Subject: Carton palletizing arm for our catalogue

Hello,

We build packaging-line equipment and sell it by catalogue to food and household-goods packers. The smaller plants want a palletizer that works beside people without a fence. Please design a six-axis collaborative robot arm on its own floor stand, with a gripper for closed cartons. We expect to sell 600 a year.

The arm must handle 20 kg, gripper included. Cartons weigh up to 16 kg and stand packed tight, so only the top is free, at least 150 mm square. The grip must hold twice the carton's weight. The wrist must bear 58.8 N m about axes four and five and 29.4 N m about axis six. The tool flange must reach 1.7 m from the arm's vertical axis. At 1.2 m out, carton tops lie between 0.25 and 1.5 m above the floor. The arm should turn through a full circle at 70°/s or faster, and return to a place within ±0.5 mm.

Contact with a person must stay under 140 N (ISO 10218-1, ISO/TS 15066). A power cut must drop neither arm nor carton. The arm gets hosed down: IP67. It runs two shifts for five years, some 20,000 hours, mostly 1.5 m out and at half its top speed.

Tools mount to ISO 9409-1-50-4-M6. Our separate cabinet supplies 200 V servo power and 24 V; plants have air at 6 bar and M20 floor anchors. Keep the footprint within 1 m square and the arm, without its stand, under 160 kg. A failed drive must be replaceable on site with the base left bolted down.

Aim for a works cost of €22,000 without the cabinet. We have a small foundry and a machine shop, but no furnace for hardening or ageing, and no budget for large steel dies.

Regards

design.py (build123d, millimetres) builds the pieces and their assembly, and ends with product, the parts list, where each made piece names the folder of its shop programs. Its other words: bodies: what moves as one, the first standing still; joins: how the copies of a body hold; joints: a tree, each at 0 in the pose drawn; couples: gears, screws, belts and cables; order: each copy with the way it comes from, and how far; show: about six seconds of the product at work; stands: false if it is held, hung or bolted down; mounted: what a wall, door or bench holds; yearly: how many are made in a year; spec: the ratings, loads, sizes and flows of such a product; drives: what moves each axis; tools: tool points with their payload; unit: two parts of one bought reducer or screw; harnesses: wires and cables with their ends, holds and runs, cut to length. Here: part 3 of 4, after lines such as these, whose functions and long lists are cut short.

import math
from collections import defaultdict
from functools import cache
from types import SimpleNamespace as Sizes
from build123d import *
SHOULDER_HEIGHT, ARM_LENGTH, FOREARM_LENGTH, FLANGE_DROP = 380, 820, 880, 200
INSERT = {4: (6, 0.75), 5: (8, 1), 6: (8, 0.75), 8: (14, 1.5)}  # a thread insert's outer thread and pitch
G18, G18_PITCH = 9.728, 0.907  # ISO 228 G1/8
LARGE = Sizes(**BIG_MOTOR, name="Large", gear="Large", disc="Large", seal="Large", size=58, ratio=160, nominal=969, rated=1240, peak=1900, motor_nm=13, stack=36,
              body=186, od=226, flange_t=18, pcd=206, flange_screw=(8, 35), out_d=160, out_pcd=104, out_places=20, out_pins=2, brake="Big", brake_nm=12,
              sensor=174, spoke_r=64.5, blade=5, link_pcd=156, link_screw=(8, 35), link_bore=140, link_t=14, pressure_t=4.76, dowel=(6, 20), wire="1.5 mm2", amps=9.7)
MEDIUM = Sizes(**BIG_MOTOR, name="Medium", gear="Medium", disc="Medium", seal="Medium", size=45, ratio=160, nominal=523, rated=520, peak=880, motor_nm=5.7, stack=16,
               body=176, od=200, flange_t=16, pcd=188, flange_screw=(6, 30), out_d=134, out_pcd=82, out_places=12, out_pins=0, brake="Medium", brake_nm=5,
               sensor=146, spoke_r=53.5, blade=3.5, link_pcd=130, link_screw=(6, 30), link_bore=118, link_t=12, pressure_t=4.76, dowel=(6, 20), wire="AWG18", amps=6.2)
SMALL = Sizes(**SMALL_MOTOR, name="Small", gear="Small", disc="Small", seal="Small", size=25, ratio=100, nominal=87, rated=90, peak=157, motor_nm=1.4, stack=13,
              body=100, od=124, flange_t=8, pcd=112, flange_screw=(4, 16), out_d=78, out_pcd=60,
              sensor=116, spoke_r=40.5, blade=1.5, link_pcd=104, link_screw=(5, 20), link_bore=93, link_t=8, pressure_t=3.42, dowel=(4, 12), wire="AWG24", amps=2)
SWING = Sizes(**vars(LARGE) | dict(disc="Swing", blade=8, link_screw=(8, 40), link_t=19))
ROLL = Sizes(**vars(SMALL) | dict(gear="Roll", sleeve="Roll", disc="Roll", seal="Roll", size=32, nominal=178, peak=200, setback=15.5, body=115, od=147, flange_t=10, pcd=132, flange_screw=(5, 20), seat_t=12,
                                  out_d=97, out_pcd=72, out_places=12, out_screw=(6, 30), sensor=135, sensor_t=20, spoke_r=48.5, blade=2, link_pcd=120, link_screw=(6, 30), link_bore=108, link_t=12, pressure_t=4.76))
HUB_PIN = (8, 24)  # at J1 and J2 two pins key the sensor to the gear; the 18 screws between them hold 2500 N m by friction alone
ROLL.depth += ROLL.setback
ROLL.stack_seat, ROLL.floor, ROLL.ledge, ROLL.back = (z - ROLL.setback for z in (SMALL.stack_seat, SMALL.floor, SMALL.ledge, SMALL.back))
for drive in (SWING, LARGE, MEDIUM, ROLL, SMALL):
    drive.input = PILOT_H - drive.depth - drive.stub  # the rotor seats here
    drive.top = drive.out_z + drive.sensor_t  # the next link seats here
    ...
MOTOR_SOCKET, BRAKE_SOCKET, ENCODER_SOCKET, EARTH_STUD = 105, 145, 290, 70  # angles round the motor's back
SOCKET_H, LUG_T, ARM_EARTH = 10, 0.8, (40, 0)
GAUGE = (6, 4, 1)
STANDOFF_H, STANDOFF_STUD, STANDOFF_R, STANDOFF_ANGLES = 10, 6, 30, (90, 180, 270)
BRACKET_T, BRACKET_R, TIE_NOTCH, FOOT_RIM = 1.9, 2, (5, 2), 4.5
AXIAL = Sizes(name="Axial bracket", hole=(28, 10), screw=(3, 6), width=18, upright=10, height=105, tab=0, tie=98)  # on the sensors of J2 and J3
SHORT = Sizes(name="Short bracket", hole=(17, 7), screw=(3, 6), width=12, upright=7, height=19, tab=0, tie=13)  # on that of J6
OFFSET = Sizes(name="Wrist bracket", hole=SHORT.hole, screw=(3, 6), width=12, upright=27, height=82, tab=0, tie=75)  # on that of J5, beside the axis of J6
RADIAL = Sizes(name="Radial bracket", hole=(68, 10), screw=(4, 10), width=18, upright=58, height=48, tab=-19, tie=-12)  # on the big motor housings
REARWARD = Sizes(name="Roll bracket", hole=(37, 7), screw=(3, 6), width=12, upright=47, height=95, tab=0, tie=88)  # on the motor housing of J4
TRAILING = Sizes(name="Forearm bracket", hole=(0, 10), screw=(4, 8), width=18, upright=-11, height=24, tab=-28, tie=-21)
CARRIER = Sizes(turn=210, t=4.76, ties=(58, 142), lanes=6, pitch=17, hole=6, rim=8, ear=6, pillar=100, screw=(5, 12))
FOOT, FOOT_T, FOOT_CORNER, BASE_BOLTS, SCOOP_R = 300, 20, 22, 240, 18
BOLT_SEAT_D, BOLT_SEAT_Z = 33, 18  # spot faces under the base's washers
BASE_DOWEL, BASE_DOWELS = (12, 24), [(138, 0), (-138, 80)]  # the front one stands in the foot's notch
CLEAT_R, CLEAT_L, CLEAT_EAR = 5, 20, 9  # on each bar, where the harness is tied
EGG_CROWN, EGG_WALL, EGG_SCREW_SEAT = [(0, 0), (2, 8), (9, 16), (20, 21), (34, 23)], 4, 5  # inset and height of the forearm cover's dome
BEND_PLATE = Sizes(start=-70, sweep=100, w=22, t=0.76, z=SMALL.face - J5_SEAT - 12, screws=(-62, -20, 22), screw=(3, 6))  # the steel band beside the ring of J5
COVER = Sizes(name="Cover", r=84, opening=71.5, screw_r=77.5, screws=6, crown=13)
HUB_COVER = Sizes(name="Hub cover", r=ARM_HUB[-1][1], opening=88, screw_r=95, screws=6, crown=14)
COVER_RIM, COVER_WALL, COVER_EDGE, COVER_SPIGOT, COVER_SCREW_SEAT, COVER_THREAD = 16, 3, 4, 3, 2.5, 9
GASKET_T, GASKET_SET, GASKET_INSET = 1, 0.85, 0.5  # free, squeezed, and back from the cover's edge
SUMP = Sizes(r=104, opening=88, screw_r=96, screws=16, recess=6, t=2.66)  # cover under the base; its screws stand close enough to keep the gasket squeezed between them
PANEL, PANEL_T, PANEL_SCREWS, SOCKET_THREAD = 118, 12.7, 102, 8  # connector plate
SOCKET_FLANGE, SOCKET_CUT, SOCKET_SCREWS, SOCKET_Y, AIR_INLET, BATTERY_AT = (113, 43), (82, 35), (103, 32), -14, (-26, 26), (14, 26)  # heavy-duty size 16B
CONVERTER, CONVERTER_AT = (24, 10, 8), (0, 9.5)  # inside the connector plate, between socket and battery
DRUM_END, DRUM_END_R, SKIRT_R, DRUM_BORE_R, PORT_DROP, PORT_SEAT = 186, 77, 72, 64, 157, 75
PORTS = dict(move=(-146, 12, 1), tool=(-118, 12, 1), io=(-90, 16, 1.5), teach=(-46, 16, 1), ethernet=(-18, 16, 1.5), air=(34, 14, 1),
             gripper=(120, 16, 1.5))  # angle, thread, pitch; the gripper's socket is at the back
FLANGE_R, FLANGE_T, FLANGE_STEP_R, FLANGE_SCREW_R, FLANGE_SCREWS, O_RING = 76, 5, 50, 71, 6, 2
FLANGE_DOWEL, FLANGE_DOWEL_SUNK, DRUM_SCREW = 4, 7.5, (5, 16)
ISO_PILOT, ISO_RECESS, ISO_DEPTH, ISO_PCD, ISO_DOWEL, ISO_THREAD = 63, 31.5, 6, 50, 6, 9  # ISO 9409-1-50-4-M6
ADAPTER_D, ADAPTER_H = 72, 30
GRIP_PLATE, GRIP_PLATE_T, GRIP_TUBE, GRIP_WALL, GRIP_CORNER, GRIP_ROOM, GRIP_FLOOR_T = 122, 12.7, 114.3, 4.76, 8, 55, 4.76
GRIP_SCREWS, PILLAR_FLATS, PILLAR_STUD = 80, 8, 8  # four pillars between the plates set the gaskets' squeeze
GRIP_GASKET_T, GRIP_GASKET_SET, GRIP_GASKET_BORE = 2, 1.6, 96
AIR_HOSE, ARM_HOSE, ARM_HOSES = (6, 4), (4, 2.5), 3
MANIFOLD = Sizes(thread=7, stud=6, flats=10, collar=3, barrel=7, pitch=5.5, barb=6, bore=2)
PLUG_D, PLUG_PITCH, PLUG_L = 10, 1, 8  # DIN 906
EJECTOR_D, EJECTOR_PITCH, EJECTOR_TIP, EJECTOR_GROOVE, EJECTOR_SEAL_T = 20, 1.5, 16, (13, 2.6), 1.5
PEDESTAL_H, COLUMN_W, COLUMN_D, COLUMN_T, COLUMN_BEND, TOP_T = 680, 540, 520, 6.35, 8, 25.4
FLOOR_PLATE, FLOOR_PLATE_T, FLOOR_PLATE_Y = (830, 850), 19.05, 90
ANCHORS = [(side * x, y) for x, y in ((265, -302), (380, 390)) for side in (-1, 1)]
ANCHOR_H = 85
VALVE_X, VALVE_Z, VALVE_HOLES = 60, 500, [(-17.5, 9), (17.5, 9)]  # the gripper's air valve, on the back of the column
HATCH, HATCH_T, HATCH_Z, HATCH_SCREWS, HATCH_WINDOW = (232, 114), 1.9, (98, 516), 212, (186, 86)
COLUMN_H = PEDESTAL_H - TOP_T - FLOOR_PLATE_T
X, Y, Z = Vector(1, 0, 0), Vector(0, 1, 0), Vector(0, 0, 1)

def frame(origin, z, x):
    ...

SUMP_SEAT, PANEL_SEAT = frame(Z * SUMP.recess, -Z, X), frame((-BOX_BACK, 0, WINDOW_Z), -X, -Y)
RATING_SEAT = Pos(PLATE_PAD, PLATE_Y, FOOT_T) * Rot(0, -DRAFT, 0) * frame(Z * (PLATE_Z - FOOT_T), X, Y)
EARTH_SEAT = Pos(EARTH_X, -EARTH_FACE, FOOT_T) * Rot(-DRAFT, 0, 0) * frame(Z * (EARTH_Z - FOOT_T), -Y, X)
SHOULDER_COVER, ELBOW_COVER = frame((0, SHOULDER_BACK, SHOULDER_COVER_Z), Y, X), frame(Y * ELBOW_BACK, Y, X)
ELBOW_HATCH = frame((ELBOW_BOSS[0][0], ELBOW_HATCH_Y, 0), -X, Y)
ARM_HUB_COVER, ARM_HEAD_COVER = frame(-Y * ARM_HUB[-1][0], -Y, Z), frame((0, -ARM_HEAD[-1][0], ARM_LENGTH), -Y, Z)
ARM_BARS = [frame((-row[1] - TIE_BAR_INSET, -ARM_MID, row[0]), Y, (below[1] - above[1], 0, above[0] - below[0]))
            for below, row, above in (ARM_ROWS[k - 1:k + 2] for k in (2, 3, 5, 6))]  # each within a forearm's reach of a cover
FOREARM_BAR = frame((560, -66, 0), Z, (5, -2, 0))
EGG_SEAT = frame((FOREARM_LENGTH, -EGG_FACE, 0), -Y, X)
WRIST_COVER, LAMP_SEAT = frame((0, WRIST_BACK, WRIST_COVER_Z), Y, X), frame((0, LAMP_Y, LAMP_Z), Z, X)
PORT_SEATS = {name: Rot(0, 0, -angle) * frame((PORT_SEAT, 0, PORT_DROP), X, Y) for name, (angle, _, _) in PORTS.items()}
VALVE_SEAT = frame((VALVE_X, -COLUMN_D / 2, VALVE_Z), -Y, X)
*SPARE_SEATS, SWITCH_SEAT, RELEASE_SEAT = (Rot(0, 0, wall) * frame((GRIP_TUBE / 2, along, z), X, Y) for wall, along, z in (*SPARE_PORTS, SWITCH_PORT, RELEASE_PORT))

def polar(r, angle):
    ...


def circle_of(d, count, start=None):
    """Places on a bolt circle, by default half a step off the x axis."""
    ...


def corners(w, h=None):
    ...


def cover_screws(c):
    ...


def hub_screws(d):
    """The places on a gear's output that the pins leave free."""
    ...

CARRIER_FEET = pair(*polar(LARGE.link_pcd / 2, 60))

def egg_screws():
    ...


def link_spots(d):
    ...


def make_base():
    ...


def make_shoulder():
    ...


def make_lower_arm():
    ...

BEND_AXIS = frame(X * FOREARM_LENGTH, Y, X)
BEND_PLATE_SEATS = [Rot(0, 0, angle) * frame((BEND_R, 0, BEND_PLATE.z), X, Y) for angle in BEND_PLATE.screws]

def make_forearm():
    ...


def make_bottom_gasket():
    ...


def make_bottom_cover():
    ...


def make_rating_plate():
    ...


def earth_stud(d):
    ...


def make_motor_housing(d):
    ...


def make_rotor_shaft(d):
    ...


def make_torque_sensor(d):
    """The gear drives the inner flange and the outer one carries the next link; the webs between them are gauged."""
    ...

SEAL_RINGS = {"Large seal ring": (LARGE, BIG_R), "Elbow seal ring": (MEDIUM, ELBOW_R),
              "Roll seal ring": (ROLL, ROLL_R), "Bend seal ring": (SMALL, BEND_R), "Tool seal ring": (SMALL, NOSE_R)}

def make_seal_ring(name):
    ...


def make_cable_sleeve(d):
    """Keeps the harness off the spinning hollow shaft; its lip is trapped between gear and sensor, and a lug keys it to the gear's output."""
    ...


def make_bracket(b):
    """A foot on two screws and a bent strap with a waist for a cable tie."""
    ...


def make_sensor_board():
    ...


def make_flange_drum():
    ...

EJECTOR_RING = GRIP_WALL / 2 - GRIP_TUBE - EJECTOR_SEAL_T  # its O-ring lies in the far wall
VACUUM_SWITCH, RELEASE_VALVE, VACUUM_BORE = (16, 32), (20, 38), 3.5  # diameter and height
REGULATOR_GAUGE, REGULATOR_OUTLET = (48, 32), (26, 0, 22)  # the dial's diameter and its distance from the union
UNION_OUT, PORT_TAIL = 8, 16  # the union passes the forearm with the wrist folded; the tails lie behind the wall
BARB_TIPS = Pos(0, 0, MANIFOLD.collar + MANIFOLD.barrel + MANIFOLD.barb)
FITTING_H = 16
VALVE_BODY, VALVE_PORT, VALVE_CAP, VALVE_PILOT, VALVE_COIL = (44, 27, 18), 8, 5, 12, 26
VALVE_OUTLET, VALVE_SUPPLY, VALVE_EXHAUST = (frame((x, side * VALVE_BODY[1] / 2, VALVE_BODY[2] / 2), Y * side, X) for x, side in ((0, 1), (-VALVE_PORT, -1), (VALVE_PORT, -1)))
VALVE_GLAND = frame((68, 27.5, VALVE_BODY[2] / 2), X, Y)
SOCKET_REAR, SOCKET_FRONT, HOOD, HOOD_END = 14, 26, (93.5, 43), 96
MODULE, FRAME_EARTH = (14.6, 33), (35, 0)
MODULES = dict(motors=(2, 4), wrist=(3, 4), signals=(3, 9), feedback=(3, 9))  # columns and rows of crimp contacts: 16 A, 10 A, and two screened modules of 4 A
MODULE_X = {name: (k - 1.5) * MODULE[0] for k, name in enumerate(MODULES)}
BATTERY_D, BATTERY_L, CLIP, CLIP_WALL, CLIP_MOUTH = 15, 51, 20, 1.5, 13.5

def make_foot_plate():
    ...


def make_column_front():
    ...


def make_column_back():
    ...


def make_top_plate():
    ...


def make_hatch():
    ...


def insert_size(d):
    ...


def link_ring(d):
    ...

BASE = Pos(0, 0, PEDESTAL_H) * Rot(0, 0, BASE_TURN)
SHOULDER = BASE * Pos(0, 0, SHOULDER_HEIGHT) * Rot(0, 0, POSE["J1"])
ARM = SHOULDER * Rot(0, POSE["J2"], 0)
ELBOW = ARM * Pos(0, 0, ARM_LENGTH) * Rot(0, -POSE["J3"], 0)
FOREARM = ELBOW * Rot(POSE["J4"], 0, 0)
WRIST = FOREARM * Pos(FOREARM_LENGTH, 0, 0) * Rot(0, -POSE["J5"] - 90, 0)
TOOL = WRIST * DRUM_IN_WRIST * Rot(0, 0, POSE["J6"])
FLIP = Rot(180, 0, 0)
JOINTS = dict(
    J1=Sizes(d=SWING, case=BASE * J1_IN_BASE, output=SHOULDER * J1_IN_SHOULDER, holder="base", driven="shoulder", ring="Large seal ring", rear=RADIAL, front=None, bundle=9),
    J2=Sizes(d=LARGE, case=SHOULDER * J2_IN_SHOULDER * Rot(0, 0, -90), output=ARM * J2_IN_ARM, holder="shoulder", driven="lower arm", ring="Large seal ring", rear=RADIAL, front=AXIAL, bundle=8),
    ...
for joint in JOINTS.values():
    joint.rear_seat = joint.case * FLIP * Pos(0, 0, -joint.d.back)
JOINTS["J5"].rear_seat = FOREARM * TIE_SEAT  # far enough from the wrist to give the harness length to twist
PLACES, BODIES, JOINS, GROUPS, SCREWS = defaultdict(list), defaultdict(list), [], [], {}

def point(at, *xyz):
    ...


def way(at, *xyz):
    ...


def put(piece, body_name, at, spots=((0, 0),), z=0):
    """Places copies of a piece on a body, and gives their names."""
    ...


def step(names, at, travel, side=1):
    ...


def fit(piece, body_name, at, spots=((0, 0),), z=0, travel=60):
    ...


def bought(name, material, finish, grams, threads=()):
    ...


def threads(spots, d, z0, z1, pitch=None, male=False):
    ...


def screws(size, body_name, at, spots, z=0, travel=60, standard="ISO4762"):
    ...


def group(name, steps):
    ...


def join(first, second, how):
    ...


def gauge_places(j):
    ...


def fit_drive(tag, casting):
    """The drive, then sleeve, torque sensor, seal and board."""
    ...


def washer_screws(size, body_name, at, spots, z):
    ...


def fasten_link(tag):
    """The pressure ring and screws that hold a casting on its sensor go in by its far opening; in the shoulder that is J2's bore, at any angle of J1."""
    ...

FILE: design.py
def close(body_name, at, cover, gasket, spots, seat, size=(4, 10), standard="ISO4762"):
    return [fit(gasket, body_name, at), fit(cover, body_name, at, z=GASKET_SET), screws(size, body_name, at, spots, GASKET_SET + seat, standard=standard)]


def close_round(body_name, at, c=COVER):
    return close(body_name, at, c.name, f"{c.name} gasket", cover_screws(c), COVER_SCREW_SEAT)


def build_pedestal():
    on_foot = Pos(0, 0, FLOOR_PLATE_T)
    steps = [{"put": put("Foot plate", "base", Location())}, fit("Column front", "base", on_foot), fit("Column back", "base", on_foot * Rot(0, 0, 180), travel=700),
             fit("Top plate", "base", on_foot, z=COLUMN_H)]
    join(["Column front-1", "Column back-1"], ["Foot plate-1", "Top plate-1"], "weld")  # MAG
    join(["Column front-1"], ["Column back-1"], "weld")
    steps += [fit("Anchor", "base", Location(), ANCHORS, ANCHOR_H), fit("Anchor washer", "base", on_foot, ANCHORS, travel=90), fit("Anchor nut", "base", on_foot, ANCHORS, 3, 90)]
    for z in HATCH_Z:
        seat = frame((0, -COLUMN_D / 2, z), -Y, X)
        steps += [fit("Hatch", "base", seat), screws((6, 8), "base", seat, circle_of(HATCH_SCREWS, 2, 0), HATCH_T, standard="ISO7380")]
    steps.append(fit("Dowel 12x24", "base", BASE, BASE_DOWELS, -BASE_DOWEL[1] / 2))
    join(steps[-1]["put"], ["Top plate-1"], "press")
    return steps


def close_base():
    join(["Rating plate-1"], ["Base-1"], "glue")
    return [*close("base", BASE * SUMP_SEAT, "Bottom cover", "Bottom gasket", cover_screws(SUMP), SUMP.t, standard="ISO7380"),
            fit("Rating plate", "base", BASE * RATING_SEAT), screws((6, 10), "base", BASE * EARTH_SEAT, [(0, 0)], standard="ISO7380")]


def bolt_down():
    """Washers and bolts come in from the side, under the shoulder."""
    for x, y in corners(BASE_BOLTS):
        for placed in (fit("Base washer", "base", BASE, [(x, y)], BOLT_SEAT_Z), screws((16, 45), "base", BASE, [(x, y)], BOLT_SEAT_Z + 3)):
            yield {"put": placed["put"], "path": [[0, 0, 60], way(BASE, 5 * x, 5 * y, 0)]}


def fit_bend_plate():
    hub = FOREARM * BEND_AXIS
    return [step(put("Bend plate", "forearm", hub), hub * BEND_PLATE_SEATS[1], 40),
            *(screws(BEND_PLATE.screw, "forearm", hub * seat, [(0, 0)], BEND_PLATE.t, standard="ISO7380") for seat in BEND_PLATE_SEATS)]


CARRIER_SEAT = JOINTS["J2"].output * Rot(0, 0, CARRIER.turn) * Pos(0, 0, LARGE.top + LARGE.link_t + LARGE.pressure_t + CARRIER.pillar)


def fit_coupling_frame():
    path = [way(CARRIER_SEAT, -82, 0, 0), way(CARRIER_SEAT, 0, 0, 150)]
    return [fit("Frame pillar", "lower arm", CARRIER_SEAT, CARRIER_FEET, -CARRIER.pillar, 250), {"put": put("Coupling frame", "lower arm", CARRIER_SEAT), "path": path},
            screws(CARRIER.screw, "lower arm", CARRIER_SEAT, CARRIER_FEET, CARRIER.t, 150)]


def build_upper_arm():
    ports = [fit(piece, "tool", TOOL * PORT_SEATS[port]) for port, piece in PORT_PIECES.items()]
    drum = group("drum", [{"put": put("Flange drum", "tool", TOOL)}, *ports, fit("Hose manifold", "tool", DRUM_MANIFOLD, travel=20)])
    return group("upper arm", [{"put": put("Forearm", "forearm", FOREARM)}, *fit_bend_plate(), *fit_drive("J4", "Forearm"), *fit_drive("J5", "Forearm"),
                               step(put("Elbow", "elbow", ELBOW), JOINTS["J4"].output, 60), *fasten_link("J4"), *fit_drive("J3", "Elbow"),
                               step(put("Wrist", "wrist", WRIST), JOINTS["J5"].output, 200), *fasten_link("J5"), fit("Lamp", "wrist", WRIST * LAMP_SEAT), *fit_drive("J6", "Wrist"),
                               step(drum, TOOL, 100), washer_screws(DRUM_SCREW, "tool", JOINTS["J6"].output, link_spots(SMALL), SMALL.top + SMALL.link_t)])


PORT_PIECES = dict(move="Small button", tool="Small button", io="Tool socket", teach="Teach button", ethernet="Ethernet socket", air="Air union", gripper="Gripper socket")
PANEL_FACE = BASE * PANEL_SEAT * Pos(0, 0, GASKET_SET + PANEL_T)
DRUM_MANIFOLD, PANEL_MANIFOLD = (seat * frame(-Z * PORT_TAIL, -Z, toward) for seat, toward in ((TOOL * PORT_SEATS["air"], Y), (PANEL_FACE * Pos(*AIR_INLET), -Y)))
SOCKET, BATTERY_SEAT = PANEL_FACE * Pos(0, SOCKET_Y, GASKET_SET), PANEL_FACE * Pos(*BATTERY_AT, -PANEL_T - BATTERY_D / 2 - 1.5 * CLIP_WALL)
CONVERTER_SEAT = PANEL_FACE * Pos(*CONVERTER_AT, -PANEL_T)
VALVE = Pos(0, 0, FLOOR_PLATE_T) * Rot(0, 0, 180) * VALVE_SEAT
GRIPPER = TOOL * Pos(0, 0, FLANGE_DROP + ADAPTER_H + GRIP_PLATE_T)
CHAMBER = GRIPPER * Pos(0, 0, GRIP_GASKET_SET)
EJECTOR = GRIPPER * frame((0, -GRIP_TUBE / 2 - EJECTOR_SEAL_T, GRIP_ROOM / 2), -Y, X)
REGULATOR = TOOL * PORT_SEATS["air"] * Pos(0, 0, UNION_OUT) * Rot(0, 0, 180)
FRAME_STUD = SOCKET * Pos(*FRAME_EARTH, -SOCKET_REAR) * Rot(0, 0, -90) * FLIP
FRAME_SCREW = screws(LARGE.earth_screw, "base", FRAME_STUD, [(0, 0)], LUG_T)


def build_panel():
    plate, clip, battery = put("Connector plate", "base", PANEL_FACE, z=-PANEL_T), put("Battery clip", "base", BATTERY_SEAT), put("Battery pack", "base", BATTERY_SEAT)
    converter = put("Converter", "base", CONVERTER_SEAT)
    join(clip + converter, plate, "glue")
    join(battery, clip, "clamp")
    panel = group("panel", [{"put": plate}, fit("Socket gasket", "base", SOCKET, z=-GASKET_SET), fit("Base socket", "base", SOCKET), screws((4, 12), "base", SOCKET, corners(*SOCKET_SCREWS), 5),
                            FRAME_SCREW, fit("Air union", "base", PANEL_FACE, [AIR_INLET]), fit("Hose manifold", "base", PANEL_MANIFOLD, travel=20),
                            step(clip + converter, PANEL_FACE, 30, -1), {"put": battery, "from": way(PANEL_FACE, 1, 0, 0), "travel": 80}])
    return [fit("Panel gasket", "base", BASE * PANEL_SEAT), step(panel, PANEL_FACE, 60), screws((4, 20), "base", PANEL_FACE, corners(PANEL_SCREWS))]


def build_air_supply():
    valve = put("Air valve", "base", VALVE) + put("Air valve coil", "base", VALVE)
    return [fit("Hose fitting", "base", PANEL_FACE, [AIR_INLET], UNION_OUT),
            step(group("valve", [{"put": valve}, fit("Hose fitting", "base", VALVE * VALVE_OUTLET), fit("Hose fitting", "base", VALVE * VALVE_SUPPLY), fit("Silencer", "base", VALVE * VALVE_EXHAUST)]), VALVE, 40),
            screws((3, 25), "base", VALVE, VALVE_HOLES, VALVE_BODY[2])]

def close_drum():
    dowel = fit("Dowel 4x12", "tool", TOOL, [(FLANGE_SCREW_R, 0)], DRUM_END - FLANGE_DOWEL_SUNK)
    join(dowel["put"], ["Flange drum-1"], "press")
    return [dowel, fit("Flange O-ring", "tool", TOOL, z=DRUM_END - 0.65 * O_RING), fit("Tool flange", "tool", TOOL),
            screws((4, 12), "tool", TOOL, circle_of(2 * FLANGE_SCREW_R, FLANGE_SCREWS), DRUM_END + FLANGE_T)]


def build_gripper():
    flange, floor = TOOL * Pos(0, 0, FLANGE_DROP), GRIPPER * Pos(0, 0, GRIP_ROOM + GRIP_FLOOR_T)
    squeeze = (GRIP_GASKET_T - GRIP_GASKET_SET) / 2
    adapter, dowel = put("Gripper adapter", "tool", flange), put("Dowel 6x20", "tool", flange, [(ISO_PCD / 2, 0)], -7)
    join(dowel, adapter, "press")
    join(["Foam pad-1"], ["Suction plate-1"], "glue")
    ejector = group("ejector", [{"put": put("Ejector", "tool", EJECTOR)}, step(put("Sealing ring M20", "tool", EJECTOR, z=-EJECTOR_SEAL_T), EJECTOR, 130, -1),
                                step(put("Ejector O-ring", "tool", EJECTOR, z=EJECTOR_RING), EJECTOR, 20, -1)])
    chamber = group("chamber", [{"put": put("Gripper body", "tool", CHAMBER)}, *(fit("Port plug", "tool", CHAMBER * seat) for seat in SPARE_SEATS),
                                fit("Vacuum switch", "tool", CHAMBER * SWITCH_SEAT), fit("Release valve", "tool", CHAMBER * RELEASE_SEAT)])
    return [step(group("adapter", [{"put": adapter}, step(dowel, flange, 30, -1)]), flange, 60), fit("Gripper plate", "tool", flange, z=ADAPTER_H),
            fit("Sealing ring M6", "tool", GRIPPER, circle_of(ISO_PCD, 4)), screws((6, 50), "tool", GRIPPER, circle_of(ISO_PCD, 4), 1),
            fit("Pillar", "tool", GRIPPER, corners(GRIP_SCREWS)), fit("Gripper gasket", "tool", GRIPPER, z=-squeeze, travel=70), step(chamber, GRIPPER, 60),
            fit("Gripper gasket", "tool", GRIPPER, z=GRIP_ROOM - GRIP_GASKET_SET - squeeze), fit("Suction plate", "tool", GRIPPER, z=GRIP_ROOM),
            screws((5, 12), "tool", floor, corners(GRIP_SCREWS)), step(ejector, EJECTOR, 200), fit("Foam pad", "tool", floor), fit("Regulator", "tool", REGULATOR)]


ARM_EARTH_SCREW = screws(LARGE.earth_screw, "lower arm", JOINTS["J2"].output, [ARM_EARTH], LARGE.top + LUG_T, 250)
OPEN_ROBOT = [{"put": put("Base", "base", BASE)}, *fit_drive("J1", "Base"),
              step(put("Shoulder", "shoulder", SHOULDER), BASE, 60), *fasten_link("J1"), *fit_drive("J2", "Shoulder"),
              step(put("Lower arm", "lower arm", ARM), JOINTS["J2"].output, 300), *fasten_link("J2"), ARM_EARTH_SCREW, *fit_coupling_frame(),
              step(build_upper_arm(), JOINTS["J3"].case, 300, -1), *fasten_link("J3")]
LAST_BEFORE_HARNESS = OPEN_ROBOT[-1]["put"][0]
COVERS = [*build_panel(), *close_base(), *close_round("shoulder", SHOULDER * SHOULDER_COVER), *close_round("lower arm", ARM * ARM_HUB_COVER, HUB_COVER),
          *close_round("lower arm", ARM * ARM_HEAD_COVER), *close_round("elbow", ELBOW * ELBOW_COVER), *close_round("elbow", ELBOW * ELBOW_HATCH),
          *close("forearm", FOREARM * EGG_SEAT, "Forearm cover", "Forearm gasket", egg_screws(), EGG_SCREW_SEAT, (4, 12)), *close_round("wrist", WRIST * WRIST_COVER)]
STEPS = [*build_pedestal(), step(group("robot", OPEN_ROBOT + COVERS), BASE, 40), *bolt_down(),
         fit("Base plug", "base", SOCKET), *build_air_supply(), *close_drum(), *build_gripper()]


# ---------------------------------------------------------------- wiring
# All rails but the boards' 5 V and the encoders' 3.6 V come from the controller's cabinet, where each is fused, by the base socket; its stop circuit cuts the motor and brake rails.
#   motors:   200 V three-phase from one servo amplifier each, in twisted wires; 9.7 A on J1 and J2, 6.2 A on J3, 2 A on J4 to J6
#   earth:    a ring from the socket's frame: by J1, J2, the lower arm and J3 to J4, and by J6 to J5, which shares the forearm with J4; 0.06 ohm to the wrist
#   brakes:   24 V from one brake output each; 0.9 A on J1 to J3, 0.35 A on J4 to J6
#   encoders: 24 V, 0.3 A, and 3.6 V from the battery in the base, in twisted wires; each has a screened RS-485 pair of its own to its amplifier
#   boards:   24 V, 0.1 A, to a converter in the base, which makes their 5 V, 0.25 A; and two RS-485 lines, one for each channel, in a screened quad from board to board; each board feeds and reads its four gauge bridges
#   tool:     24 V, 1.5 A and six signals; Ethernet; three teaching buttons, the vacuum switch and the release valve, 24 V, 0.15 A; all signals are screened
#   lamp:     24 V, 0.03 A, from a controller output
#   valve:    24 V, 0.13 A, by a lead of its own from a controller output; it shuts the air off, and the release valve vents the gripper
# The ties are closed with each joint at the middle of its range. Only the stretch along an axis twists, by up to 850 degrees a metre each way,
# so no thick multicore crosses a joint: there are single wires, and screened pairs to quads that are thin enough to bear it. They are greased, and the hoses slip in their ties.
STRAND, SCREENED_D = "PTFE flex torsion 600 V", 1.9


def singles(size, amps, *nets):
    return Sizes(kind=None, cores=[(net, f"{size} {STRAND} {colour}", amps) for net, colour in nets])


def screened(*cores, grade=""):
    return Sizes(kind=f"{len(cores)}x0.08 spiral screened {grade}torsion robot cable, FEP jacket 600 V", d=SCREENED_D, cores=[*cores, ("SCREEN", "clear", 0)])


def twisted(net, colour):
    return (f"{net}_A", f"twisted pair {colour}", 0.02), (f"{net}_B", "twisted pair white", 0.02)


def earth_wire(size):
    return singles(size, 0, ("PE", "green-yellow"))


def supply(size, amps, plus, minus="GND", colours=("red", "black")):
    return singles(size, amps, *((net, f"twisted pair {colour}") for net, colour in zip((plus, minus), colours)))


ENCODER_SUPPLY, BACKUP = supply("AWG28", 0.05, "+24V"), supply("AWG28", 0.01, "BAT+", "BAT-", ("orange", "grey"))
BUS = [supply("AWG26", 0.25, "+5V"), screened(*twisted("BUS1", "green"), *twisted("BUS2", "yellow"))]
TOOL_LINES = [supply("AWG24", 1.5, "+24V"), *(screened(*((f"{net}{k}", colour, 0.1) for k, colour in enumerate(("white", "brown", "green"), 1))) for net in ("IN", "OUT"))]
HAND_LINES = [singles("AWG28", 0.15, ("+24V", "twisted brown"), ("RELEASE", "twisted white"), ("GND", "twisted blue")),
              screened(("VACUUM", "black", 0.01), ("MOVE", "violet", 0.01), ("TOOL", "grey", 0.01), ("TEACH", "green", 0.01))]
ETHERNET = [screened((f"{net}+", f"twisted pair {plus}", 0.02), (f"{net}-", f"twisted pair {minus}", 0.02), grade="Cat5e ") for net, plus, minus in (("TD", "yellow", "orange"), ("RD", "white", "blue"))]
HOSE, THIN_HOSE = (Sizes(kind="PU hose %gx%g" % size, d=size[0], cores=[]) for size in (AIR_HOSE, ARM_HOSE))

# The arm's wiring parts where the arm does: under the hub cover, and at the two leads that J4 gets before it is shut in. Every plug passes the sleeves.
LOOMS = [{"name": name, "after": after, "ends": {}, "holds": {}, "runs": [], "wires": [], "cables": []}
         for name, after in (("Base", LAST_BEFORE_HARNESS), ("Upper arm", LAST_BEFORE_HARNESS), ("J4 drive lead", JOINTS["J4"].earth[0]), ("J4 board lead", "Elbow-1"))]
BASE_LOOM, ARM_LOOM, DRIVE_LEAD, BOARD_LEAD = LOOMS
PINS_TAKEN = defaultdict(int)
# Cut lengths from the nearest tie to each joint's motor, brake, encoder and earth stud, of its gauges' leads, and to its board's sockets.
LEADS = dict(J1=(125, 130, 110, 105, 80, 160, 165), J2=(125, 130, 110, 110, 60, 165, 165), J3=(180, 210, 130, 100, 50, 165, 165),
             J4=(105, 115, 85, 110, 35, 115, 115), J5=(230, 255, 215, 215, 35, 150, 185), J6=(180, 185, 165, 215, 35, 90))
SHOULDER_WAY = [(10, 22, -104), (-4, 58, -92), (-52, 66, -66), (-80, 64, -22)]  # under the J2 drive and round its back
ELBOW_LOOP = [(28, 66, 80), (74, 38, 66), (106, 12, 22)]  # over the J3 drive
FOREARM_WAY = [(370, -8, 0), (570, -100, 0)]  # past the tie bar
FOREARM_LOOP = [(760, -135, 0), (805, -178, 0), (850, -197, 0)]  # spreads the twist of J5
WRIST_LOOP = [(19, 50, 6), (16, 78, 48), (6, 38, 90), (0, 0, 50)]  # spreads the twist of J6
# The latching couplings under the hub cover, lane by lane: cut lengths from J2's tie to the frame, from a tie to the plug, and from the frame to the first bar.
COUPLINGS = dict(data=("M8 6", 100, 12, 115), lines=("Micro-Fit 2x11", 90, 35, 120), supplies=("Micro-Fit 2x12", 85, 35, 125),
                 unions=("fitting", 85, 42, 130), power=("Mini-Fit 2x7", 90, 32, 140), encoders=("Micro-Fit 2x10", 100, 35, 150))
TRUNK_R, LEAD_R = 7.5, 3


def tie(bracket, b, at, bundle):
    if b.tab:
        return {"tie": bracket[0], "at": point(at, b.upright + b.tie, 0, b.height + math.copysign(BRACKET_T / 2, bundle) + bundle), "along": way(at, 1, 0, 0)}
    return {"tie": bracket[0], "at": point(at, b.upright - BRACKET_T / 2 - bundle, 0, b.tie), "along": way(at, 0, 0, 1)}


def socket_end(on, by, at, *xyz, row=(0, 1, 0), **more):
    return {"on": on, "by": by, "at": point(at, *xyz), "out": way(at, 0, 0, -1), "row": way(at, *row), "keyed": "label, and a lead that reaches no other socket", **more}


def lug(screw, d, at):
    return {"on": screw[0], "by": f"ring M{d.earth_screw[0]}", "at": point(at, 0, 0, 0), "out": way(at, 1, 0, 0), "row": way(at, 0, 0, 1)}


def barbs_end(on, at):
    return {"on": on, "by": "fitting", "at": point(at * BARB_TIPS, MANIFOLD.pitch * (ARM_HOSES + 1) / 2, 0, 0), "out": way(at, 0, 0, 1), "row": way(at, 1, 0, 0), "pitch": MANIFOLD.pitch}


def in_line(at, *xyz, along=(0, 0, 1), **more):
    return {"at": point(at, *xyz), "along": way(at, *along), **more}


def cleat_tie(link, bar, bundle):
    return in_line(bar, CLEAT_L / 2, -CLEAT_R - bundle, 0, along=(1, 0, 0), tie=link)


def plug_pair(name, by, body_name, at, behind, ahead):
    """Joins two harnesses, which leave it along -z and +z."""
    for loom, mate, side in ((behind, ahead, -1), (ahead, behind, 1)):
        loom["ends"][name] = {"by": by, "body": body_name, "mates": f"{mate['name']}.{name}", "at": point(at, 0, 0, 0), "out": way(at, 0, 0, side), "row": way(at, 1, 0, 0)}


def pins(end, count):
    """The next free pins of an end; a stop that names its pins, as "strip.1.2", takes those."""
    name, *named = end.split(".")
    if not named:
        PINS_TAKEN[name] += count
    return name, named or [str(pin + 1) for pin in range(PINS_TAKEN[name] - count, PINS_TAKEN[name])]


def connect(line, *stops):
    """Lays wires or a cable from stop to stop, each leg in the harness that has both; gives each stop's pins."""
    stops = [pins(stop, len(line.cores)) for stop in stops]
    for (a, a_pins), (b, b_pins) in zip(stops, stops[1:]):
        loom = next(loom for loom in LOOMS if a in loom["ends"] and b in loom["ends"])
        cores = [[net, p, q, colour, amps] for (net, colour, amps), p, q in zip(line.cores, a_pins, b_pins)]
        if line.kind:
            loom["cables"].append({"kind": line.kind, "d": line.d, "from": a, "to": b, "cores": cores})
        else:
            loom["wires"] += [[net, f"{a}.{p}", f"{b}.{q}", size, amps] for net, p, q, size, amps in cores]
    return [[f"{name}.{pin}" for pin in taken] for name, taken in stops]


def fan_out(cable, stripped, stops):
    """Leads each core on from where the jacket ends."""
    for (net, colour, amps), pin, stop in zip(cable.cores, stripped, stops):
        connect(Sizes(kind=None, cores=[(net, f"{colour} 0.08 mm2 {STRAND}", amps)]), pin, stop)


def wire_joint(tag):
    """The ties at a joint, and the branches to its drive and its board."""
    j, lengths = JOINTS[tag], LEADS[tag]
    d, front = j.d, j.output * Pos(0, 0, j.d.top)
    loom, board_loom = (DRIVE_LEAD, BOARD_LEAD) if tag == "J4" else [BASE_LOOM if tag in ("J1", "J2") else ARM_LOOM] * 2
    if j.rear:
        loom["holds"][f"{tag} rear"] = tie(j.rear_bracket, j.rear, j.rear_seat, j.bundle)
    if j.front:
        loom["holds"][f"{tag} front"] = tie(j.front_bracket, j.front, front, j.bundle)
    behind, ahead = "J5 front" if tag == "J6" else f"{tag} rear", dict(J1="J2 rear", J4="J4 bus").get(tag, f"{tag} front")
    sockets = (("motor", j.windings, d.motor_plug, MOTOR_SOCKET, d.post_r, d.back - SOCKET_H), ("brake", j.brake, "JST PH 2", BRAKE_SOCKET, d.brake_od / 2 + 4, d.back - d.brake_h),
               ("encoder", j.encoder, "JST GH 7", ENCODER_SOCKET, d.brake_od / 2 + 4, d.end))
    for (part, on, plug, angle, r, z), length in zip(sockets, lengths):
        loom["ends"][f"{tag} {part}"] = socket_end(on[0], plug, j.case * Rot(0, 0, angle), r, 0, z)
        loom["runs"].append([behind, length, *lead_points(tag, r, angle), f"{tag} {part}"])
    loom["ends"][f"{tag} motor"] |= d.contacts
    loom["ends"][f"{tag} earth"] = lug(j.earth, d, j.case * Pos(*earth_stud(d), d.back) * Rot(0, 0, EARTH_STUD - 90) * FLIP)
    loom["runs"].append([behind, lengths[3], *(lead_points(tag, d.post_r, EARTH_STUD) if d.frame == "Small" else []), f"{tag} earth"])
    for ref, port, side, length in zip(("J1", "J2"), ("in", "out"), (1, -1), lengths[5:]):
        board_loom["ends"][f"{tag} bus {port}"] = {"board": j.board[0], "ref": ref, "keyed": "both sockets are alike, pin for pin"}
        board_loom["runs"].append([ahead, length, *(point(front, x, side * y, z) for x, y, z in board_points(j)), f"{tag} bus {port}"])


def lead_points(tag, r, angle):
    """The way of a lead from the tie behind a drive to a socket on the motor's back."""
    j, side = JOINTS[tag], 1 if angle < 180 else -1
    if tag == "J3":
        return [point(j.case, 72, side * 30, j.d.end - 26), point(j.case, 40, side * r, j.d.end - 28)]
    if tag == "J5":
        return [point(j.case, 75, side * 28, j.d.end - 6)]
    if tag == "J6":
        return [point(WRIST, *xyz) for xyz in ((19 - side * 8, 42, 22), (10 - side * 30, 10, 42))]
    return [point(j.case, 5, side * r / 2, j.d.end - 27)] if j.rear is RADIAL else []


def board_points(j):
    return [(j.front.upright / 2 - 24, 10, j.front.tie + 28)] if j.front else []


def lay_out_looms():
    through = lambda tag, order=1: [point(JOINTS[tag].case, 0, 0, z) for z in (JOINTS[tag].d.end, JOINTS[tag].d.top)][::order]
    along = lambda at, places: [point(at, *xyz) for xyz in places]
    sleeved = lambda *via: {"via": list(via), "cover": "braid"}
    for tag in JOINTS:
        wire_joint(tag)
    for name, (columns, rows) in MODULES.items():
        contacts = {str(k + 1): point(SOCKET, MODULE_X[name] + (k % columns - (columns - 1) / 2) * 12 / columns, (k // columns - (rows - 1) / 2) * 27 / rows, -SOCKET_REAR - 2) for k in range(columns * rows)}
        BASE_LOOM["ends"][name] = socket_end("Base socket-1", "ferrule", SOCKET, MODULE_X[name], 0, -SOCKET_REAR - 2, pins=contacts)  # turned crimp contacts, which latch in the module
    BASE_LOOM["ends"] |= {"frame": lug(FRAME_SCREW["put"], LARGE, FRAME_STUD),
                          "battery": socket_end("Battery pack-1", "JST PH 2", BATTERY_SEAT, 0, 0, -BATTERY_D / 2, row=(1, 0, 0)),
                          "converter": socket_end("Converter-1", "JST PH 4", CONVERTER_SEAT, 0, 0, -CONVERTER[2], row=(1, 0, 0)),
                          "inlet": barbs_end("Hose manifold-2", PANEL_MANIFOLD),
                          "base strip": in_line(SOCKET, 18, 0, -62, by="strip"),
                          "splices": in_line(SOCKET, 32, 22, -48, by="splice", pitch=3, row=way(SOCKET, 0, 1, 0))}
    BASE_LOOM["runs"] += [*([end, 195, "J1 rear"] for end in ("motors", "wrist", "frame", "inlet")), ["base strip", 105, "J1 rear"], ["base strip", 40, "splices"],
                          *(["base strip", 80, end] for end in ("signals", "feedback", "battery", "converter")),
                          ["J1 rear", 460, *through("J1"), *along(SHOULDER, SHOULDER_WAY), "J2 rear"],
                          sleeved("J2 rear", 375, *through("J2"), "J2 front"), ["J2 front", 155, "arm earth"]]
    BASE_LOOM["ends"]["arm earth"] = lug(ARM_EARTH_SCREW["put"], LARGE, JOINTS["J2"].output * Pos(*ARM_EARTH, LARGE.top))
    ARM_LOOM["holds"] |= {f"bar {k}": cleat_tie("Lower arm-1", ARM * bar, TRUNK_R) for k, bar in enumerate(ARM_BARS, 1)}
    for k, (name, (by, lead_in, stub, lead_out)) in enumerate(COUPLINGS.items()):
        lane = CARRIER_SEAT * frame((0, (k - (CARRIER.lanes - 1) / 2) * CARRIER.pitch, CARRIER.t + LEAD_R), X, Z)
        plug_pair(name, by, "lower arm", lane * Pos(0, 0, sum(CARRIER.ties) / 2), BASE_LOOM, ARM_LOOM)
        for loom, place in zip((BASE_LOOM, ARM_LOOM), CARRIER.ties):
            loom["holds"][f"{name} tie"] = in_line(lane, 0, 0, place, tie="Coupling frame-1")
        BASE_LOOM["runs"].append(["J2 front", lead_in, f"{name} tie", stub, name])
        ARM_LOOM["runs"] += [[name, stub, f"{name} tie"], sleeved(f"{name} tie", lead_out, "bar 1")]
    plug_pair("J4 bus", "Micro-Fit 2x7", "elbow", ELBOW * frame((58, 82, 30), -Z, Y), ARM_LOOM, BOARD_LEAD)
    DRIVE_LEAD["holds"] |= {"neck": cleat_tie("Forearm-1", FOREARM * FOREARM_BAR, LEAD_R),
                            "forearm": tie(JOINTS["J5"].rear_bracket, TRAILING, JOINTS["J5"].rear_seat, -LEAD_R)}
    DRIVE_LEAD["runs"].append(sleeved("J4 rear", 228, "neck", 135, "forearm"))
    for name, by, side in (("J4 power", "Micro-Fit 2x3", 1), ("J4 feedback", "Micro-Fit 2x4", -1)):
        plug_pair(name, by, "forearm", FOREARM * frame((755, -152, side * 34), X, Y), DRIVE_LEAD, ARM_LOOM)
        DRIVE_LEAD["runs"].append(["forearm", 95, name])
        ARM_LOOM["runs"].append(["J5 rear", 185, *along(FOREARM, [(765, -110, side * 14), (800, -128, side * 26)]), name])
    ARM_LOOM["ends"] |= {"lamp": socket_end("Lamp-1", "JST PH 2", WRIST * LAMP_SEAT, 0, 0, -PORT_TAIL), "drum strip": in_line(TOOL, 0, 0, PORT_DROP + 6, by="strip", body="tool"),
                         "feed": in_line(TOOL, -22, -5, DRUM_END - 12, along=(1, 0, 0), by="splice", body="tool"), "air": barbs_end("Hose manifold-1", DRUM_MANIFOLD)}
    ARM_LOOM["runs"] += [sleeved("bar 1", 110, "bar 2", 198, "bar 3", 100, "bar 4", 255, "J3 front"),
                         sleeved("J3 front", 355, *through("J3", -1), "J3 rear"), ["J3 rear", 100, "J4 bus"],
                         sleeved("J3 rear", 780, *along(ELBOW, ELBOW_LOOP), *through("J4", -1), *along(FOREARM, FOREARM_WAY), "J5 rear"),
                         ["J5 rear", 405, *along(FOREARM, FOREARM_LOOP), *through("J5"), "J5 front"],
                         ["J5 front", 495, *along(WRIST, WRIST_LOOP), *through("J6"), "J6 front"],
                         ["J5 front", 135, "lamp"], ["J6 front", 60, "air"], ["J6 front", 17, "drum strip"], ["drum strip", 35, "feed"]]
    plugs = dict(move="JST PH 2", tool="JST PH 2", teach="JST PH 2", io="JST PHD 2x5", ethernet="JST GH 6", gripper="JST PH 5")
    for port, plug in plugs.items():
        ARM_LOOM["ends"][port] = socket_end(f"{PORT_PIECES[port]}-{2 if port == 'tool' else 1}", plug, TOOL * PORT_SEATS[port], 0, 0, -PORT_TAIL, row=(1, 0, 0))
        ARM_LOOM["runs"].append(["drum strip", 70, point(TOOL, *polar(22, -PORTS[port][0]), DRUM_END - 12), port])


def arm_harnesses():
    lay_out_looms()
    for tag, j in JOINTS.items():
        by = lambda hub, lead: [hub] * (tag not in ("J1", "J2")) + [lead] * (tag == "J4")
        phases = singles(j.d.wire, j.d.amps, *((f"{tag} {net}", f"twisted {colour}") for net, colour in zip("UVW", ("red", "white", "blue"))))
        connect(phases, "motors" if j.d.gear == "Large" else "wrist", *by("power", "J4 power"), f"{tag} motor")
        connect(singles("AWG26", j.d.brake_amps, (f"{tag} BK+", "twisted pair yellow"), (f"{tag} BK-", "twisted pair brown")), "signals", *by("supplies", "J4 power"), f"{tag} brake")
        data = screened(*twisted(f"{tag} ENC", "blue"))
        fan_out(data, connect(data, "base strip", *by("encoders", "J4 feedback"), f"{tag} encoder")[0], ["feedback", "feedback", "splices.5"])
        for line, source in ((ENCODER_SUPPLY, "splices.1.2"), (BACKUP, "splices.3.4")):
            connect(line, source, *by("supplies", "J4 feedback"), f"{tag} encoder")
    connect(singles("AWG26", 0.3, ("+24V", "red"), ("GND", "black")), "feedback", "splices.1.2")
    connect(singles("AWG26", 0.01, ("BAT+", "orange"), ("BAT-", "grey")), "battery", "splices.3.4")
    connect(singles("AWG18", 0, ("SCREEN>PE", "black")), "splices.5", "frame.1")
    connect(singles("AWG26", 0.03, ("LAMP", "twisted pair green"), ("GND", "twisted pair black")), "feedback", "lines", "lamp")
    connect(earth_wire(LARGE.wire), "frame.1", "J1 earth.1", "J2 earth.1")
    connect(earth_wire("AWG16"), "J2 earth.1", "arm earth.1", "power", "J3 earth.1")
    connect(earth_wire("AWG18"), "J3 earth.1", "J4 power", "J4 earth.1")
    connect(earth_wire("AWG16"), "frame.1", "power", "J6 earth.1")
    connect(earth_wire("AWG18"), "J6 earth.1", "J5 earth.1")
    for stops in (("J1 bus out", "J2 bus in"), ("J2 bus out", "encoders", "J3 bus in"), ("J3 bus out", "J4 bus", "J4 bus in"), ("J4 bus out", "J4 bus", "J5 bus in"), ("J5 bus out", "J6 bus in")):
        for line in BUS:
            connect(line, *stops)
    connect(supply("AWG26", 0.1, "+24V"), "signals", "converter")
    connect(BUS[0], "converter", "J1 bus in")
    for lines, module, stops, ports in ((BUS[1:], "signals", ["J1 bus in"], []), (TOOL_LINES, "signals", ["lines"], ["io"] * 10), (ETHERNET, "feedback", ["data"], ["ethernet"] * 6),
                                        (HAND_LINES, "feedback", ["lines"], ["feed.1", "gripper.2", "gripper.3", "gripper.4", "move.1", "tool.1", "teach.1", "gripper.5"])):
        for line in lines:
            own, ports = ports[:len(line.cores)], ports[len(line.cores):]
            if line.kind:
                first, *_, last = connect(line, "base strip", *stops, *["drum strip"] * bool(own))
                fan_out(line, first, [module] * (len(line.cores) - 1) + ["splices.5"])
                fan_out(line, last, own)
            else:
                for k, core in enumerate(line.cores):
                    connect(Sizes(kind=None, cores=[core]), module, *stops, *own[k:k + 1])
    for stop in ("gripper.1", "move.2", "tool.2", "teach.2"):
        connect(singles("AWG28", 0.03, ("+24V", "brown")), "feed.1", stop)
    for _ in range(ARM_HOSES):
        connect(THIN_HOSE, "inlet", "unions", "air")
    return LOOMS


def gauge_harnesses():
    """Opposite gauges go to the same channel, in whose sum tilt and side force cancel."""
    for tag, j in JOINTS.items():
        for k, (gauge, at) in enumerate(zip(j.gauges, gauge_places(j)), 1):
            nets = ((f"+3V3_{2 - k % 2}", "red"), (f"S{k}_P", "green"), (f"S{k}_N", "white"), ("GND", "black"))
            yield {"name": f"{tag} gauge {k}", "after": j.board[0],
                   "ends": {"gauge": {"on": gauge, "by": "lead", "at": point(at, 0, 0, GAUGE[2]), "out": way(at, 0, 0, 1), "row": way(at, 1, 0, 0), "pitch": 1},
                            "board": {"board": j.board[0], "ref": f"J{k + 2}", "keyed": "a lead that reaches no other socket"}},
                   "runs": [["gauge", LEADS[tag][4], "board"]],
                   "wires": [[net, f"gauge.{pin}", f"board.{pin}", f"AWG30 PTFE twisted pair {colour}", 0.005] for pin, (net, colour) in enumerate(nets, 1)]}


def outer_harnesses():
    hang, floor, away = [[-300, 290, 650], [-380, 390, 330], [-520, 540, 50]], [-760, 760, 12], [0.707, -0.707, 0]
    end = lambda on, by, at, z: {"on": on, "by": by, "at": point(at, 0, 0, z), "out": way(at, 0, 0, 1)}
    beside = lambda offset: {"by": "open", "at": [floor[0] + offset, floor[1] + offset, 4], "out": away}

    def hose(name, first, *via, last):
        return {"name": name, "ends": {"in": first, "out": last}, "runs": [["in", *via, "out"]], "cables": [{"kind": f"black {HOSE.kind}", "d": HOSE.d, "from": "in", "to": "out"}]}

    return [hose("Air supply", beside(45), 1070, [-420, 560, 45], [-130, 330, 230], last=end("Hose fitting-3", "fitting", VALVE * VALVE_SUPPLY, FITTING_H)),
            hose("Valve hose", end("Hose fitting-2", "fitting", VALVE * VALVE_OUTLET, FITTING_H), 330, [-130, 275, 720],
                 last=end("Hose fitting-1", "fitting", PANEL_FACE * Pos(*AIR_INLET), UNION_OUT + FITTING_H)),
            hose("Gripper hose", end("Regulator-1", "fitting", REGULATOR * frame(REGULATOR_OUTLET, X, Y), 0), 175, last=end("Ejector-1", "fitting", EJECTOR, 16)),
            {"name": "Gripper lead", "ends": {"plug": end("Gripper socket-1", "M12 5", TOOL * PORT_SEATS["gripper"], 7) | {"exit": way(TOOL, 0, 0, 1)},
                                              "switch": end("Vacuum switch-1", "lead", CHAMBER * SWITCH_SEAT, VACUUM_SWITCH[1]), "valve": end("Release valve-1", "lead", CHAMBER * RELEASE_SEAT, RELEASE_VALVE[1])},
             "runs": [["plug", 110, "switch"], ["plug", 140, "valve"]],
             "cables": [{"kind": "3x0.14 PUR cable", "d": 3, "from": "plug", "to": "switch", "cores": [["+24V", "1", "1", "brown", 0.02], ["GND", "3", "2", "blue", 0.02], ["VACUUM", "4", "3", "black", 0.01]]},
                        {"kind": "2x0.14 PUR cable", "d": 3, "from": "plug", "to": "valve", "cores": [["RELEASE", "2", "1", "white", 0.1], ["GND", "3", "2", "blue", 0.1]]}]},
            {"name": "Valve lead", "ends": {"coil": end("Air valve coil-1", "lead", VALVE * VALVE_GLAND, 0), "cabinet": beside(25)},
             "runs": [["coil", 1000, [-260, 340, 380], [-480, 540, 90], "cabinet"]],
             "cables": [{"kind": "2x0.5 cable", "d": 5, "from": "cabinet", "to": "coil", "cores": [["VALVE", "1", "1", "brown", 0.13], ["GND", "2", "2", "blue", 0.13]]}]},
            {"name": "Robot cable", "ends": {"plug": {**end("Base socket-1", "heavy-duty", SOCKET, HOOD_END), "drawn": "Base plug-1"}, "cabinet": {"by": "open", "at": floor, "out": away}},
             "runs": [["plug", 1230, *hang, "cabinet"]], "cables": [{"kind": "hybrid robot cable", "d": 22, "from": "plug", "to": "cabinet", "amps": LARGE.amps}]}]


# ---------------------------------------------------------------- parts list
def made(material, finish, *names):
    return {name: {"folder": name.lower().replace(" ", "_"), "material": material, "finish": finish} for name in names}


def panel_thread(port):
    return threads([(0, 0)], PORTS[port][1], 0, -11, PORTS[port][2], True)


def drive_pieces(d, gear_grams, motor_grams):
    gear = f"strain wave reducer, high-torque hollow unit {d.size} with crossed roller bearing and motor flange, {d.ratio} to 1, {d.nominal} N m, bore {d.bore}"
    gear += f", output with {len(hub_screws(d))} x M{d.out_screw[0]}" + f" and {d.out_pins} x {HUB_PIN[0]} P7" * bool(d.out_pins) + f" on {d.out_pcd}"
    motor = f"frameless servo motor {d.stator} x {d.stack}, bore {d.rotor_bore}, {d.motor_nm} N m, 200 V"
    bearing = f"thin section bearing {d.journal} x {d.bearing_od} x {d.bearing_w}, radial, clearance C3"
    brake = f"thin hollow spring-applied brake {d.brake_nm} N m, 24 V, bore {d.journal - d.shaft_step}, {d.brake_od} x {d.brake_h}"
    encoder = f"multi-turn absolute encoder, hollow, bore {d.journal - 2 * d.shaft_step}, 20 bit, 24 V, RS-485"
    m, length = insert_size(d)
    outer, pitch = INSERT[m]
    share, big = (lambda whole, part: round(whole * part)), d.frame == "Big"
    return {f"{d.gear} gear case": bought(gear, "alloy steel", "grey steel", share(gear_grams, 0.6), threads(circle_of(d.housing_pcd, 4), d.housing_screw[0], -d.depth, 12 - d.depth)),
            f"{d.gear} crossed rollers": bought(gear, "bearing steel", "bright steel", share(gear_grams, 0.015)),
            f"{d.gear} gear output": bought(gear, "bearing steel", "bright steel", share(gear_grams, 0.24), threads(hub_screws(d), d.out_screw[0], d.out_z, d.out_z - 2 * d.out_screw[0])),
            f"{d.gear} flexspline": bought(gear, "alloy steel", "blackened steel", share(gear_grams, 0.015)),
            f"{d.gear} wave generator": bought(gear, "bearing steel", "bright steel", share(gear_grams, 0.13), threads(circle_of(d.in_pcd, 6), d.in_screw[0], d.input, -d.depth - 1)),
            f"{d.name} stator": bought(motor, "laminated silicon steel", "steel", share(motor_grams, 0.44)),
            f"{d.name} windings": bought(motor, "copper, potted", "copper", share(motor_grams, 0.29)),
            f"{d.name} magnet ring": bought(motor, "steel ring with neodymium magnets", "nickel", share(motor_grams, 0.27)),
            f"{d.seal} lip seal": bought(f"rotary shaft seal {d.sensor} x {d.sensor + 2 * d.seal_h} x {d.seal_w}, FKM", "rubber", "black rubber", 30 if big else 12),
            f"{d.seal} link O-ring": {"bought": "ORING %gx%g" % link_ring(d)},
            f"Thread insert M{m}x{length}": bought(f"solid thread insert M{m}, outside M{outer} x {pitch}, {length} long, steel, with locking compound", "alloy steel", "zinc steel",
                                                   round((outer ** 2 - m ** 2) * length / 170, 1), threads([(0, 0)], m, 0, -length) + threads([(0, 0)], outer, 0, -length, pitch, True)),
            **made("structural steel S355", "zinc steel", f"{d.seal} pressure ring"),
            f"{d.frame} key": bought(f"parallel key DIN6885 A {d.key[0]} x {d.key[0]} x {d.key[1]}, steel C45", "steel C45", "bright steel", 1.1 if big else 0.3),
            f"{d.frame} bearing outer ring": bought(bearing, "bearing steel", "ground steel", 55 if big else 16),
            f"{d.frame} bearing inner ring": bought(bearing, "bearing steel", "ground steel", 48 if big else 13),
            f"{d.brake} brake": bought(brake, "mild steel S235", "zinc steel", 900 if big else 160),
            f"{d.brake} brake disc": bought(brake, "steel hub, disc with linings", "black linings", 150 if big else 35),
            f"{d.frame} encoder": bought(encoder, "aluminium", "#18181a anodised", 180 if big else 35),
            f"{d.frame} encoder ring": bought(encoder, "stainless steel", "steel", 55 if big else 20),
            **made("alloy steel 42CrMo4", "nickel", f"{d.disc} torque sensor"),  # from bar that is sold quenched and tempered to 30 HRC
            **made("aluminium 6061-T6", "aluminium", f"{d.frame} motor housing"),
            **made("steel C45", "bright steel", f"{d.frame} rotor shaft"),
            **made("acetal (POM)", "white plastic", f"{d.sleeve} cable sleeve")}


G18_STUD = threads([(0, 0)], G18, 0, -6, G18_PITCH, True)
WHITE, BLUE = "#f1f1ee paint", "#10308c paint"
BASE_CONNECTOR = "heavy-duty modular connector, size 16B, crimp modules 8 x 16 A 400 V, 12 x 10 A 250 V and two screened of 27 x 4 A"
AIR_VALVE = "pneumatic solenoid valve 3/2, G1/8, 24 V DC, open at rest"  # the ejector runs on when the power fails
PIECES = {
    **made("mild steel S235", BLUE, "Foot plate", "Column front", "Column back", "Top plate"),
    **made("steel DC01", "#5c6266 paint", "Hatch"),
    **made("aluminium A356", WHITE, "Base", "Shoulder", "Lower arm", "Elbow", "Forearm", "Wrist", "Forearm cover"),
    **made("aluminium 6061-T6", WHITE, "Cover", "Hub cover", "Flange drum"),
    **made("aluminium 6061-T6", "#1b3f86 paint", *SEAL_RINGS),
    **made("rubber NBR", "black rubber", "Cover gasket", "Hub cover gasket", "Forearm gasket", "Bottom gasket", "Panel gasket", "Socket gasket", "Gripper gasket"),  # 50 Shore A
    **made("stainless steel 304", "stainless steel", "Bottom cover", "Rating plate", "Bend plate", AXIAL.name, SHORT.name, OFFSET.name, RADIAL.name, REARWARD.name, TRAILING.name),
    **made("FR4", "green", "Sensor board"),
    **made("stainless steel 303", "stainless steel", "Tool flange"),
    **made("aluminium 6061-T6", "#18181a anodised", "Gripper adapter", "Gripper plate"),
    **made("aluminium 6061-T6", "aluminium", "Connector plate", "Coupling frame", "Gripper body", "Suction plate"),
    **made("foam", "#ddd8c8 foam", "Foam pad"),  # firm closed-cell EPDM
    **drive_pieces(SWING, 16500, 3000), **drive_pieces(LARGE, 16500, 3000), **drive_pieces(MEDIUM, 10000, 1550), **drive_pieces(ROLL, 4360, 450), **drive_pieces(SMALL, 2200, 450),
    "Gauge bridge": bought("foil strain gauge, full shear bridge, 1000 ohm, with leads", "polyimide", "#c87a1e plastic", 0.2),
    "Standoff": bought(f"board pillar M3, {STANDOFF_H} high with a stud of {STANDOFF_STUD}, brass", "brass", "brass", 2.2, threads([(0, 0)], 3, 0, -STANDOFF_STUD, male=True) + threads([(0, 0)], 3, STANDOFF_H, STANDOFF_H - 6)),

    "Base socket": bought(BASE_CONNECTOR, "aluminium die casting", "dark grey paint", 260, threads([FRAME_EARTH], 4, -SOCKET_REAR, COVER_THREAD - SOCKET_REAR)),
    "Base plug": bought(BASE_CONNECTOR, "aluminium die casting", "black paint", 330),
    "Pillar": bought(f"male-female hexagon standoff M5 x {GRIP_ROOM} + {PILLAR_STUD}, {PILLAR_FLATS} across flats, brass", "brass", "brass", 25,
                     threads([(0, 0)], 5, 0, -PILLAR_STUD, male=True) + threads([(0, 0)], 5, GRIP_ROOM, GRIP_ROOM - 10)),
    "Frame pillar": bought(f"male-female hexagon standoff M5 x {CARRIER.pillar} + {PILLAR_STUD}, {PILLAR_FLATS} across flats, steel", "free-cutting steel", "zinc steel", 43,
                           threads([(0, 0)], 5, 0, -PILLAR_STUD, male=True) + threads([(0, 0)], 5, CARRIER.pillar, CARRIER.pillar - 10)),
    "Hub pin": bought("hardened dowel pin %d m6 x %d, steel, ISO 8734" % HUB_PIN, "bearing steel", "ground steel", 9.3),
    "Battery pack": bought("lithium backup battery 3.6 V 2.7 Ah, with fuse, blocking diode and socket", "lithium cell in sleeve", "violet plastic", 20),
    "Battery clip": bought(f"self-adhesive clip for {BATTERY_D} mm, nylon", "PA6", "white plastic", 2),
    "Converter": bought("step-down converter 24 V to 5 V, 0.5 A, potted, self-adhesive, with socket", "FR4, potted", "black plastic", 4),
    "Air valve": bought(AIR_VALVE, "aluminium", "aluminium", 51, [{"male": False, "d": G18, "pitch": G18_PITCH, "from": point(port, 0, 0, 0), "to": point(port, 0, 0, -8)}
                                                                  for port in (VALVE_OUTLET, VALVE_SUPPLY, VALVE_EXHAUST)]),
    "Air valve coil": bought(AIR_VALVE, "pa6 over copper", "black plastic", 55),
    "Silencer": bought("sintered silencer G1/8", "brass", "bronze", 8, G18_STUD),
    "Sealing ring M6": bought("flat sealing ring DIN 7603 6 x 10 x 1, copper, for M6", "copper", "copper", 0.4),
    "Sealing ring M20": bought("flat sealing ring DIN 7603 20 x 24 x 1.5, copper, for M20", "copper", "copper", 1.8),
    # Union, fittings, vacuum units, lamp, buttons and sockets each come with a seal under the collar, which isn't drawn
    "Air union": bought("bulkhead fitting, G1/8 to M7, 10 bar", "aluminium", "#1b4fb0 paint", 9,
                        panel_thread("air") + threads([(0, 0)], G18, UNION_OUT, UNION_OUT - 8, G18_PITCH) + threads([(0, 0)], MANIFOLD.thread, -PORT_TAIL, MANIFOLD.stud + 1 - PORT_TAIL, 1)),
    "Hose manifold": bought("swivel manifold M7 to three barbs for 4 x 2.5 hose, 10 bar", "brass, nickel plated", "nickel", 10, threads([(0, 0)], MANIFOLD.thread, 0, -MANIFOLD.stud, 1, True)),
    "Hose fitting": bought("hose nipple G1/8 for 6 mm hose, 10 bar", "brass, nickel plated", "nickel", 14, G18_STUD),
    "Regulator": bought("miniature pressure regulator G1/8 with gauge, 0 to 8 bar", "zinc die casting", "#d4d4d2 paint", 210, G18_STUD),
    "Ejector": bought("two-stage vacuum ejector cartridge M20 x 1.5 with non-return valve and silencer, 4 bar, 110 l/min, -75 kPa", "aluminium", "dark grey paint", 60,
                      threads([(0, 0)], EJECTOR_D, 0, -10, EJECTOR_PITCH, True)),  # the chamber stays shut when the air fails
    "Vacuum switch": bought("vacuum switch G1/8 with lead, 24 V, PNP, set to -55 kPa", "stainless steel", "stainless steel", 25, G18_STUD),  # on only while all four cells are sealed; the arm lifts only then, and stops if it drops out
    "Release valve": bought("solenoid vent valve 2/2, G1/8 with lead, 24 V DC 2.4 W, shut at rest", "brass, nickel plated", "black plastic", 45, G18_STUD),
    "Port plug": bought("taper screw plug DIN906 M10x1, steel, hexagon socket 5", "mild steel S235", "blackened steel", 3.9, threads([(0, 0)], PLUG_D, 0, -PLUG_L, PLUG_PITCH, True)),
    "Lamp": bought("indicator lamp M16, green LED, 24 V, IP67", "polycarbonate", "#2fb37c plastic", 12, panel_thread("io")),
    "Teach button": bought("sealed push button 16 mm, momentary, 24 V", "stainless steel", "stainless steel", 18, panel_thread("teach")),
    "Small button": bought("sealed push button 12 mm, momentary, 24 V", "stainless steel", "stainless steel", 10, panel_thread("move")),
    "Tool socket": bought("circular connector M12 A, 8 pins, panel, 30 V, 2 A", "brass, nickel plated", "dark grey plastic", 20, panel_thread("io")),
    "Gripper socket": bought("circular connector M12 A, 5 pins, panel, 60 V, 4 A", "brass, nickel plated", "dark grey plastic", 20, panel_thread("gripper")),
    "Ethernet socket": bought("circular connector M12 D, 4 pins, panel, 250 V, 4 A", "brass, nickel plated", "dark grey plastic", 20, panel_thread("ethernet")),
    "Flange O-ring": {"bought": f"ORING {2 * DRUM_BORE_R}x{O_RING}"}, "Ejector O-ring": {"bought": f"ORING {EJECTOR_GROOVE[0]}x{O_RING}"},
    **{"Dowel %dx%d" % size: {"bought": "ISO2338 %dx%d" % size} for size in (SMALL.guide, SMALL.dowel, LARGE.dowel, LARGE.guide, BASE_DOWEL)},
    "Anchor": {"bought": f"ROD M20x{ANCHOR_H}"},  # it goes on 170 into the concrete, set in resin
    "Anchor washer": {"bought": "ISO7089 M20"}, "Anchor nut": {"bought": "ISO4032 M20"}, "Base washer": {"bought": "ISO7089 M16"},
    **SCREWS}


def copies(piece, part):
    return [place * part for place in PLACES[piece]]


if __name__ == "__main__":
    assembly = Compound(children=[
        *copies("Foot plate", make_foot_plate()),  # Foot plate
        *copies("Column front", make_column_front()),  # Column front
        *copies("Column back", make_column_back()),  # Column back
        *copies("Top plate", make_top_plate()),  # Top plate
        *copies("Hatch", make_hatch()),  # Hatch
        *copies("Base", make_base()),  # Base
        *copies("Bottom gasket", make_bottom_gasket()),  # Bottom gasket
        *copies("Bottom cover", make_bottom_cover()),  # Bottom cover
        *copies("Rating plate", make_rating_plate()),  # Rating plate
        *copies("Swing torque sensor", make_torque_sensor(SWING)),  # Swing torque sensor
        *copies("Large torque sensor", make_torque_sensor(LARGE)),  # Large torque sensor
        *copies("Sensor board", make_sensor_board()),  # Sensor board
        *copies("Large seal ring", make_seal_ring("Large seal ring")),  # Large seal ring
        *copies("Big rotor shaft", make_rotor_shaft(LARGE)),  # Big rotor shaft
        *copies("Big motor housing", make_motor_housing(LARGE)),  # Big motor housing
        *copies("Radial bracket", make_bracket(RADIAL)),  # Radial bracket
        *copies("Big cable sleeve", make_cable_sleeve(LARGE)),  # Big cable sleeve
        *copies("Shoulder", make_shoulder()),  # Shoulder
        *copies("Axial bracket", make_bracket(AXIAL)),  # Axial bracket
        *copies("Lower arm", make_lower_arm()),  # Lower arm
        *copies("Flange drum", make_flange_drum()),  # Flange drum
        *copies("Forearm", make_forearm()),  # Forearm
        *copies("Forearm bracket", make_bracket(TRAILING)),  # Forearm bracket
        *copies("Roll torque sensor", make_torque_sensor(ROLL)),  # Roll torque sensor
        *copies("Small torque sensor", make_torque_sensor(SMALL)),  # Small torque sensor
        *copies("Roll seal ring", make_seal_ring("Roll seal ring")),  # Roll seal ring
        *copies("Small rotor shaft", make_rotor_shaft(SMALL)),  # Small rotor shaft
        *copies("Small motor housing", make_motor_housing(SMALL)),  # Small motor housing
        *copies("Small cable sleeve", make_cable_sleeve(SMALL)),  # Small cable sleeve
        *copies("Roll cable sleeve", make_cable_sleeve(ROLL)),  # Roll cable sleeve
        *copies("Bend seal ring", make_seal_ring("Bend seal ring")),  # Bend seal ring
